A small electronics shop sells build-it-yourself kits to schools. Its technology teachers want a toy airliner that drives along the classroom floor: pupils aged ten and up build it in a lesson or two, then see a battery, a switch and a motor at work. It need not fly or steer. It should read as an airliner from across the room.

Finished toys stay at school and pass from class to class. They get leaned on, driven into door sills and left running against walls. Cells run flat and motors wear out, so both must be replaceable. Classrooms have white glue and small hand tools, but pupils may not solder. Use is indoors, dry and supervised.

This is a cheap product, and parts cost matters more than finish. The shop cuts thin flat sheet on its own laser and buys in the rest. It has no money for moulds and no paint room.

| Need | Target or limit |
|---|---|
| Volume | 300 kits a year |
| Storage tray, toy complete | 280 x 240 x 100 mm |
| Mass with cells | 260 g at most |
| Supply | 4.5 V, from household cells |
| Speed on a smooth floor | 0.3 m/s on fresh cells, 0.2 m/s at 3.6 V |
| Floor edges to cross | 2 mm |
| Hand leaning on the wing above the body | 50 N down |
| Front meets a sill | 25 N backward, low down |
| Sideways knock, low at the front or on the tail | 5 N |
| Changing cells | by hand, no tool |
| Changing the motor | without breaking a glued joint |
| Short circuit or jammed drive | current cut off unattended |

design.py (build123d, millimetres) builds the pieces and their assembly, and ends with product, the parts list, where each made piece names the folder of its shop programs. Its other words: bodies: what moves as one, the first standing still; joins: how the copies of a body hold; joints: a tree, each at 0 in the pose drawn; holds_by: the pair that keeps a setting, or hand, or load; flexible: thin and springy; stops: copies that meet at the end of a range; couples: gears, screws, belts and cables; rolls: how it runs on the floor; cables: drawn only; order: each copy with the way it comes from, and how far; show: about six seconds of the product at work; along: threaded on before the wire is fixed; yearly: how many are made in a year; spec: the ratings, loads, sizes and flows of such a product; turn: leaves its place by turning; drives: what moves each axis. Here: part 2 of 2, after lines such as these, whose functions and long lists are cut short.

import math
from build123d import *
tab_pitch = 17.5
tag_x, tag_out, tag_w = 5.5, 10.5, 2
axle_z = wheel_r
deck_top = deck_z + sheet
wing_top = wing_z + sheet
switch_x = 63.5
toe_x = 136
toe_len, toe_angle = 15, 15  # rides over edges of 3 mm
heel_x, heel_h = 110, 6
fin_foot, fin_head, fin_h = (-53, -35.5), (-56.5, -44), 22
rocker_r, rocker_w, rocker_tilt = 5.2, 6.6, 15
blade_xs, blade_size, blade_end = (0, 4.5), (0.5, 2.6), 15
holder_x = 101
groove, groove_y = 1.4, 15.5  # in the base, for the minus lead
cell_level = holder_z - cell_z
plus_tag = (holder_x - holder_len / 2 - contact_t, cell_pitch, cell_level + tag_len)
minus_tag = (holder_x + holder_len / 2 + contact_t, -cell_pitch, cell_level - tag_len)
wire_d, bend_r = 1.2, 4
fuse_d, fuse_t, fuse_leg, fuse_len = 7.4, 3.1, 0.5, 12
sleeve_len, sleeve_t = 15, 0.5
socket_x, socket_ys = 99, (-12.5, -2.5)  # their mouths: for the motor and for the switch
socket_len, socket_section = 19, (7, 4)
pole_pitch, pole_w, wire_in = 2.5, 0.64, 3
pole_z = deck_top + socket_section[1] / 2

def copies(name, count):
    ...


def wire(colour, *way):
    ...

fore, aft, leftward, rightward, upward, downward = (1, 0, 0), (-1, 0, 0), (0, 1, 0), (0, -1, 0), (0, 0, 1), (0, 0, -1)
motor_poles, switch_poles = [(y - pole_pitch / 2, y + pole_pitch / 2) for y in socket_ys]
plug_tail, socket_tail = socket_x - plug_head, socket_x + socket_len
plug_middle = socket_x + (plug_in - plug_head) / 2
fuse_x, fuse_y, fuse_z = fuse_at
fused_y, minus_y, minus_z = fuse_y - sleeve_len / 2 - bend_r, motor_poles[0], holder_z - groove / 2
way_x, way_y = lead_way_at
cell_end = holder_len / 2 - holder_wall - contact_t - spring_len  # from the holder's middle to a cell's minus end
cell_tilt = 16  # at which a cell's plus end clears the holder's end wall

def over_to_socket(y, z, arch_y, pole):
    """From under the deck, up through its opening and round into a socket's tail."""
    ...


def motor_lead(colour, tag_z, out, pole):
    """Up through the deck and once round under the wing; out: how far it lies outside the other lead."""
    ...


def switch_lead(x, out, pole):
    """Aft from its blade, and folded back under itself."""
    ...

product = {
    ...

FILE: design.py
    # One rail: 4.5 V from three alkaline AAA cells, 0.36 A running and 0.8 A stalled, on 26 AWG wire (2 A), through 3 A connectors and a 3 A switch.
    # The motor is the only load and has no driver, brake or encoder; the switch, in the plus lead, is the stop.
    # Plus, fuse, red, switch connector, switch, switch connector, red, motor connector, motor, motor connector, black, minus.
    "cables": [
        wire("red", (plus_tag, aft), ((fuse_x + bend_r, *plus_tag[1:]), aft), ((fuse_x, fuse_y + sleeve_len / 2, fuse_z), rightward), ((fuse_x, fuse_y + fuse_len / 2, fuse_z), rightward)),
        wire("red", ((fuse_x, fuse_y - fuse_len / 2, fuse_z), rightward), ((fuse_x, fuse_y - sleeve_len / 2, fuse_z), rightward),
             *over_to_socket(fused_y, fuse_z, sum(socket_ys) / 2, switch_poles[1])),
        *[switch_lead(switch_x + x, out, pole) for x, out, pole in zip(blade_xs, (0, 2), switch_poles)],
        wire("red", ((socket_tail - wire_in, switch_poles[0], pole_z), fore), ((socket_tail + 6, switch_poles[0], pole_z), fore),
             ((socket_tail + 6 + (switch_poles[0] - motor_poles[1]) / 2, sum(socket_ys) / 2, pole_z), rightward),
             ((socket_tail + 6, motor_poles[1], pole_z), aft), ((socket_tail - wire_in, motor_poles[1], pole_z), aft)),
        motor_lead("red", axle_z + tag_x, 0, motor_poles[1]),
        motor_lead("black", axle_z - tag_x, 2, motor_poles[0]),
        wire("black", (minus_tag, fore), ((minus_tag[0] + 5.5, (minus_tag[1] - groove_y) / 2, (minus_tag[2] + minus_z) / 2), (0, -groove_y - minus_tag[1], minus_z - minus_tag[2])),
             ((minus_tag[0], -groove_y, minus_z), aft), ((plus_tag[0], -groove_y, minus_z), aft), *over_to_socket(minus_y, minus_z, minus_y, motor_poles[0])),
    ],
    # Holder, fuse and sockets come as one harness; motor and switch each come with their leads and plug on, so nothing is soldered in the airframe.
    # Gearmotor, switch, cells and wheels go in, and come out again, with the airframe glued and whole.
    "order": [
        {"put": ["Deck-1"]},
        {"put": ["Tape-1"], "from": downward, "travel": 15},
        {"put": copies("Socket", 2), "path": [[way_x - socket_x - socket_len / 2, 0, 0], [0, way_y - sum(socket_ys) / 2, 0], [0, 0, -15]]},
        {"put": ["Holder-1", *copies("Holder link", 2), *copies("Holder terminal", 2), *copies("Holder spring", 3), "Fuse-1", "Fuse sleeve-1"], "from": downward, "travel": 20},
        {"put": ["Nose plate-1"], "from": fore, "travel": 45},
        {"put": ["Fin-1"], "from": upward, "travel": 15},
        {"put": ["Right side-1"], "from": rightward, "travel": 20},
        {"put": ["Belly plate-1"], "from": leftward, "travel": 20},
        {"put": ["Left side-1"], "from": leftward, "travel": 20},
        {"put": ["Wing-1"], "from": upward, "travel": 25},
        # The motor's plug goes in ahead of it; its leads, 125 and 150 mm long, need 118 mm to reach the gearmotor where it starts.
        {"put": ["Plug-1"], "path": [[way_x - 3.5 - plug_middle, 0, 0], [0, way_y - socket_ys[0], 0], [0, 0, -15], [-35, 0, 0]]},
        {"put": ["Gear case-1", "Gear cover-1", *copies("Case screw", 2), "Output gear-1", "Shaft end-1", "Shaft core-1", "Gear pin-1", "Third gear-1",
                 "Second gear-1", "Crown gear-1", "Pinion-1", "Rotor-1", "Winding-1", "Motor can-1", *copies("Magnet", 2), "End cap-1",
                 *copies("Brush", 2), "Strap-1"], "from": aft, "travel": 65},
        {"put": ["Motor plate-1"], "from": rightward, "travel": 15},
        {"put": ["Motor plate-2"], "from": leftward, "travel": 15},
        {"put": ["Nut-2"], "from": leftward, "travel": 10},
        {"put": ["Screw-1"], "from": rightward, "travel": 30},
        {"put": ["Nut-1"], "from": rightward, "travel": 10},
        {"put": ["Screw-2"], "from": leftward, "travel": 30},
        # The switch's plug goes in ahead of it too, through the opening in the wing.
        {"put": ["Plug-2"], "path": [[switch_x - plug_middle, 0, 0], [0, -socket_ys[1], 0], [0, 0, 40]]},
        {"put": ["Switch housing-1", "Rocker-1", *copies("Switch blade", 2)], "from": upward, "travel": 20},
        # From below, minus end first against the spring; then the plus end is pressed in. The middle cell comes first, past the ski.
        *[{"put": [cell], "turn": {"at": [holder_x + s * cell_end, 0, cell_level], "axis": [0, -s, 0], "angle": cell_tilt}, "path": way}
          for cell, s, way in (("Cell-2", -1, [[0, 0, -8], [0, -10, 0], [0, 0, -30]]), ("Cell-1", 1, [[0, 0, -35]]), ("Cell-3", 1, [[0, 0, -35]]))],
        {"put": ["Hub-1", "Tyre-1"], "from": rightward, "travel": 25},
        {"put": ["Hub-2", "Tyre-2"], "from": leftward, "travel": 25},
    ],
    "show": [
        {"move": {"switch": 2 * rocker_tilt}, "seconds": 1},
        {"move": {"axle": 720}, "seconds": 4, "steady": True},
        {"move": {"switch": 0}, "seconds": 1},
    ],
    "spec": {"grams": 233, "volts": 4.5, "loads": [
        {"on": "Wing-1", "newtons": 50, "way": downward, "at": [switch_x - tab_pitch, 0, wing_top]},  # a child's hand leans on it
        {"on": "Nose plate-1", "newtons": 25, "way": aft, "at": [toe_x, 0, heel_h]},  # the ski meets a sill at full speed
        {"on": "Nose plate-1", "newtons": 5, "way": leftward, "at": [toe_x - toe_len, 0, heel_h / 2]},
        {"on": "Fin-1", "newtons": 5, "way": leftward, "at": [sum(fin_head) / 2, 0, deck_top + fin_h]},
    ]},
}
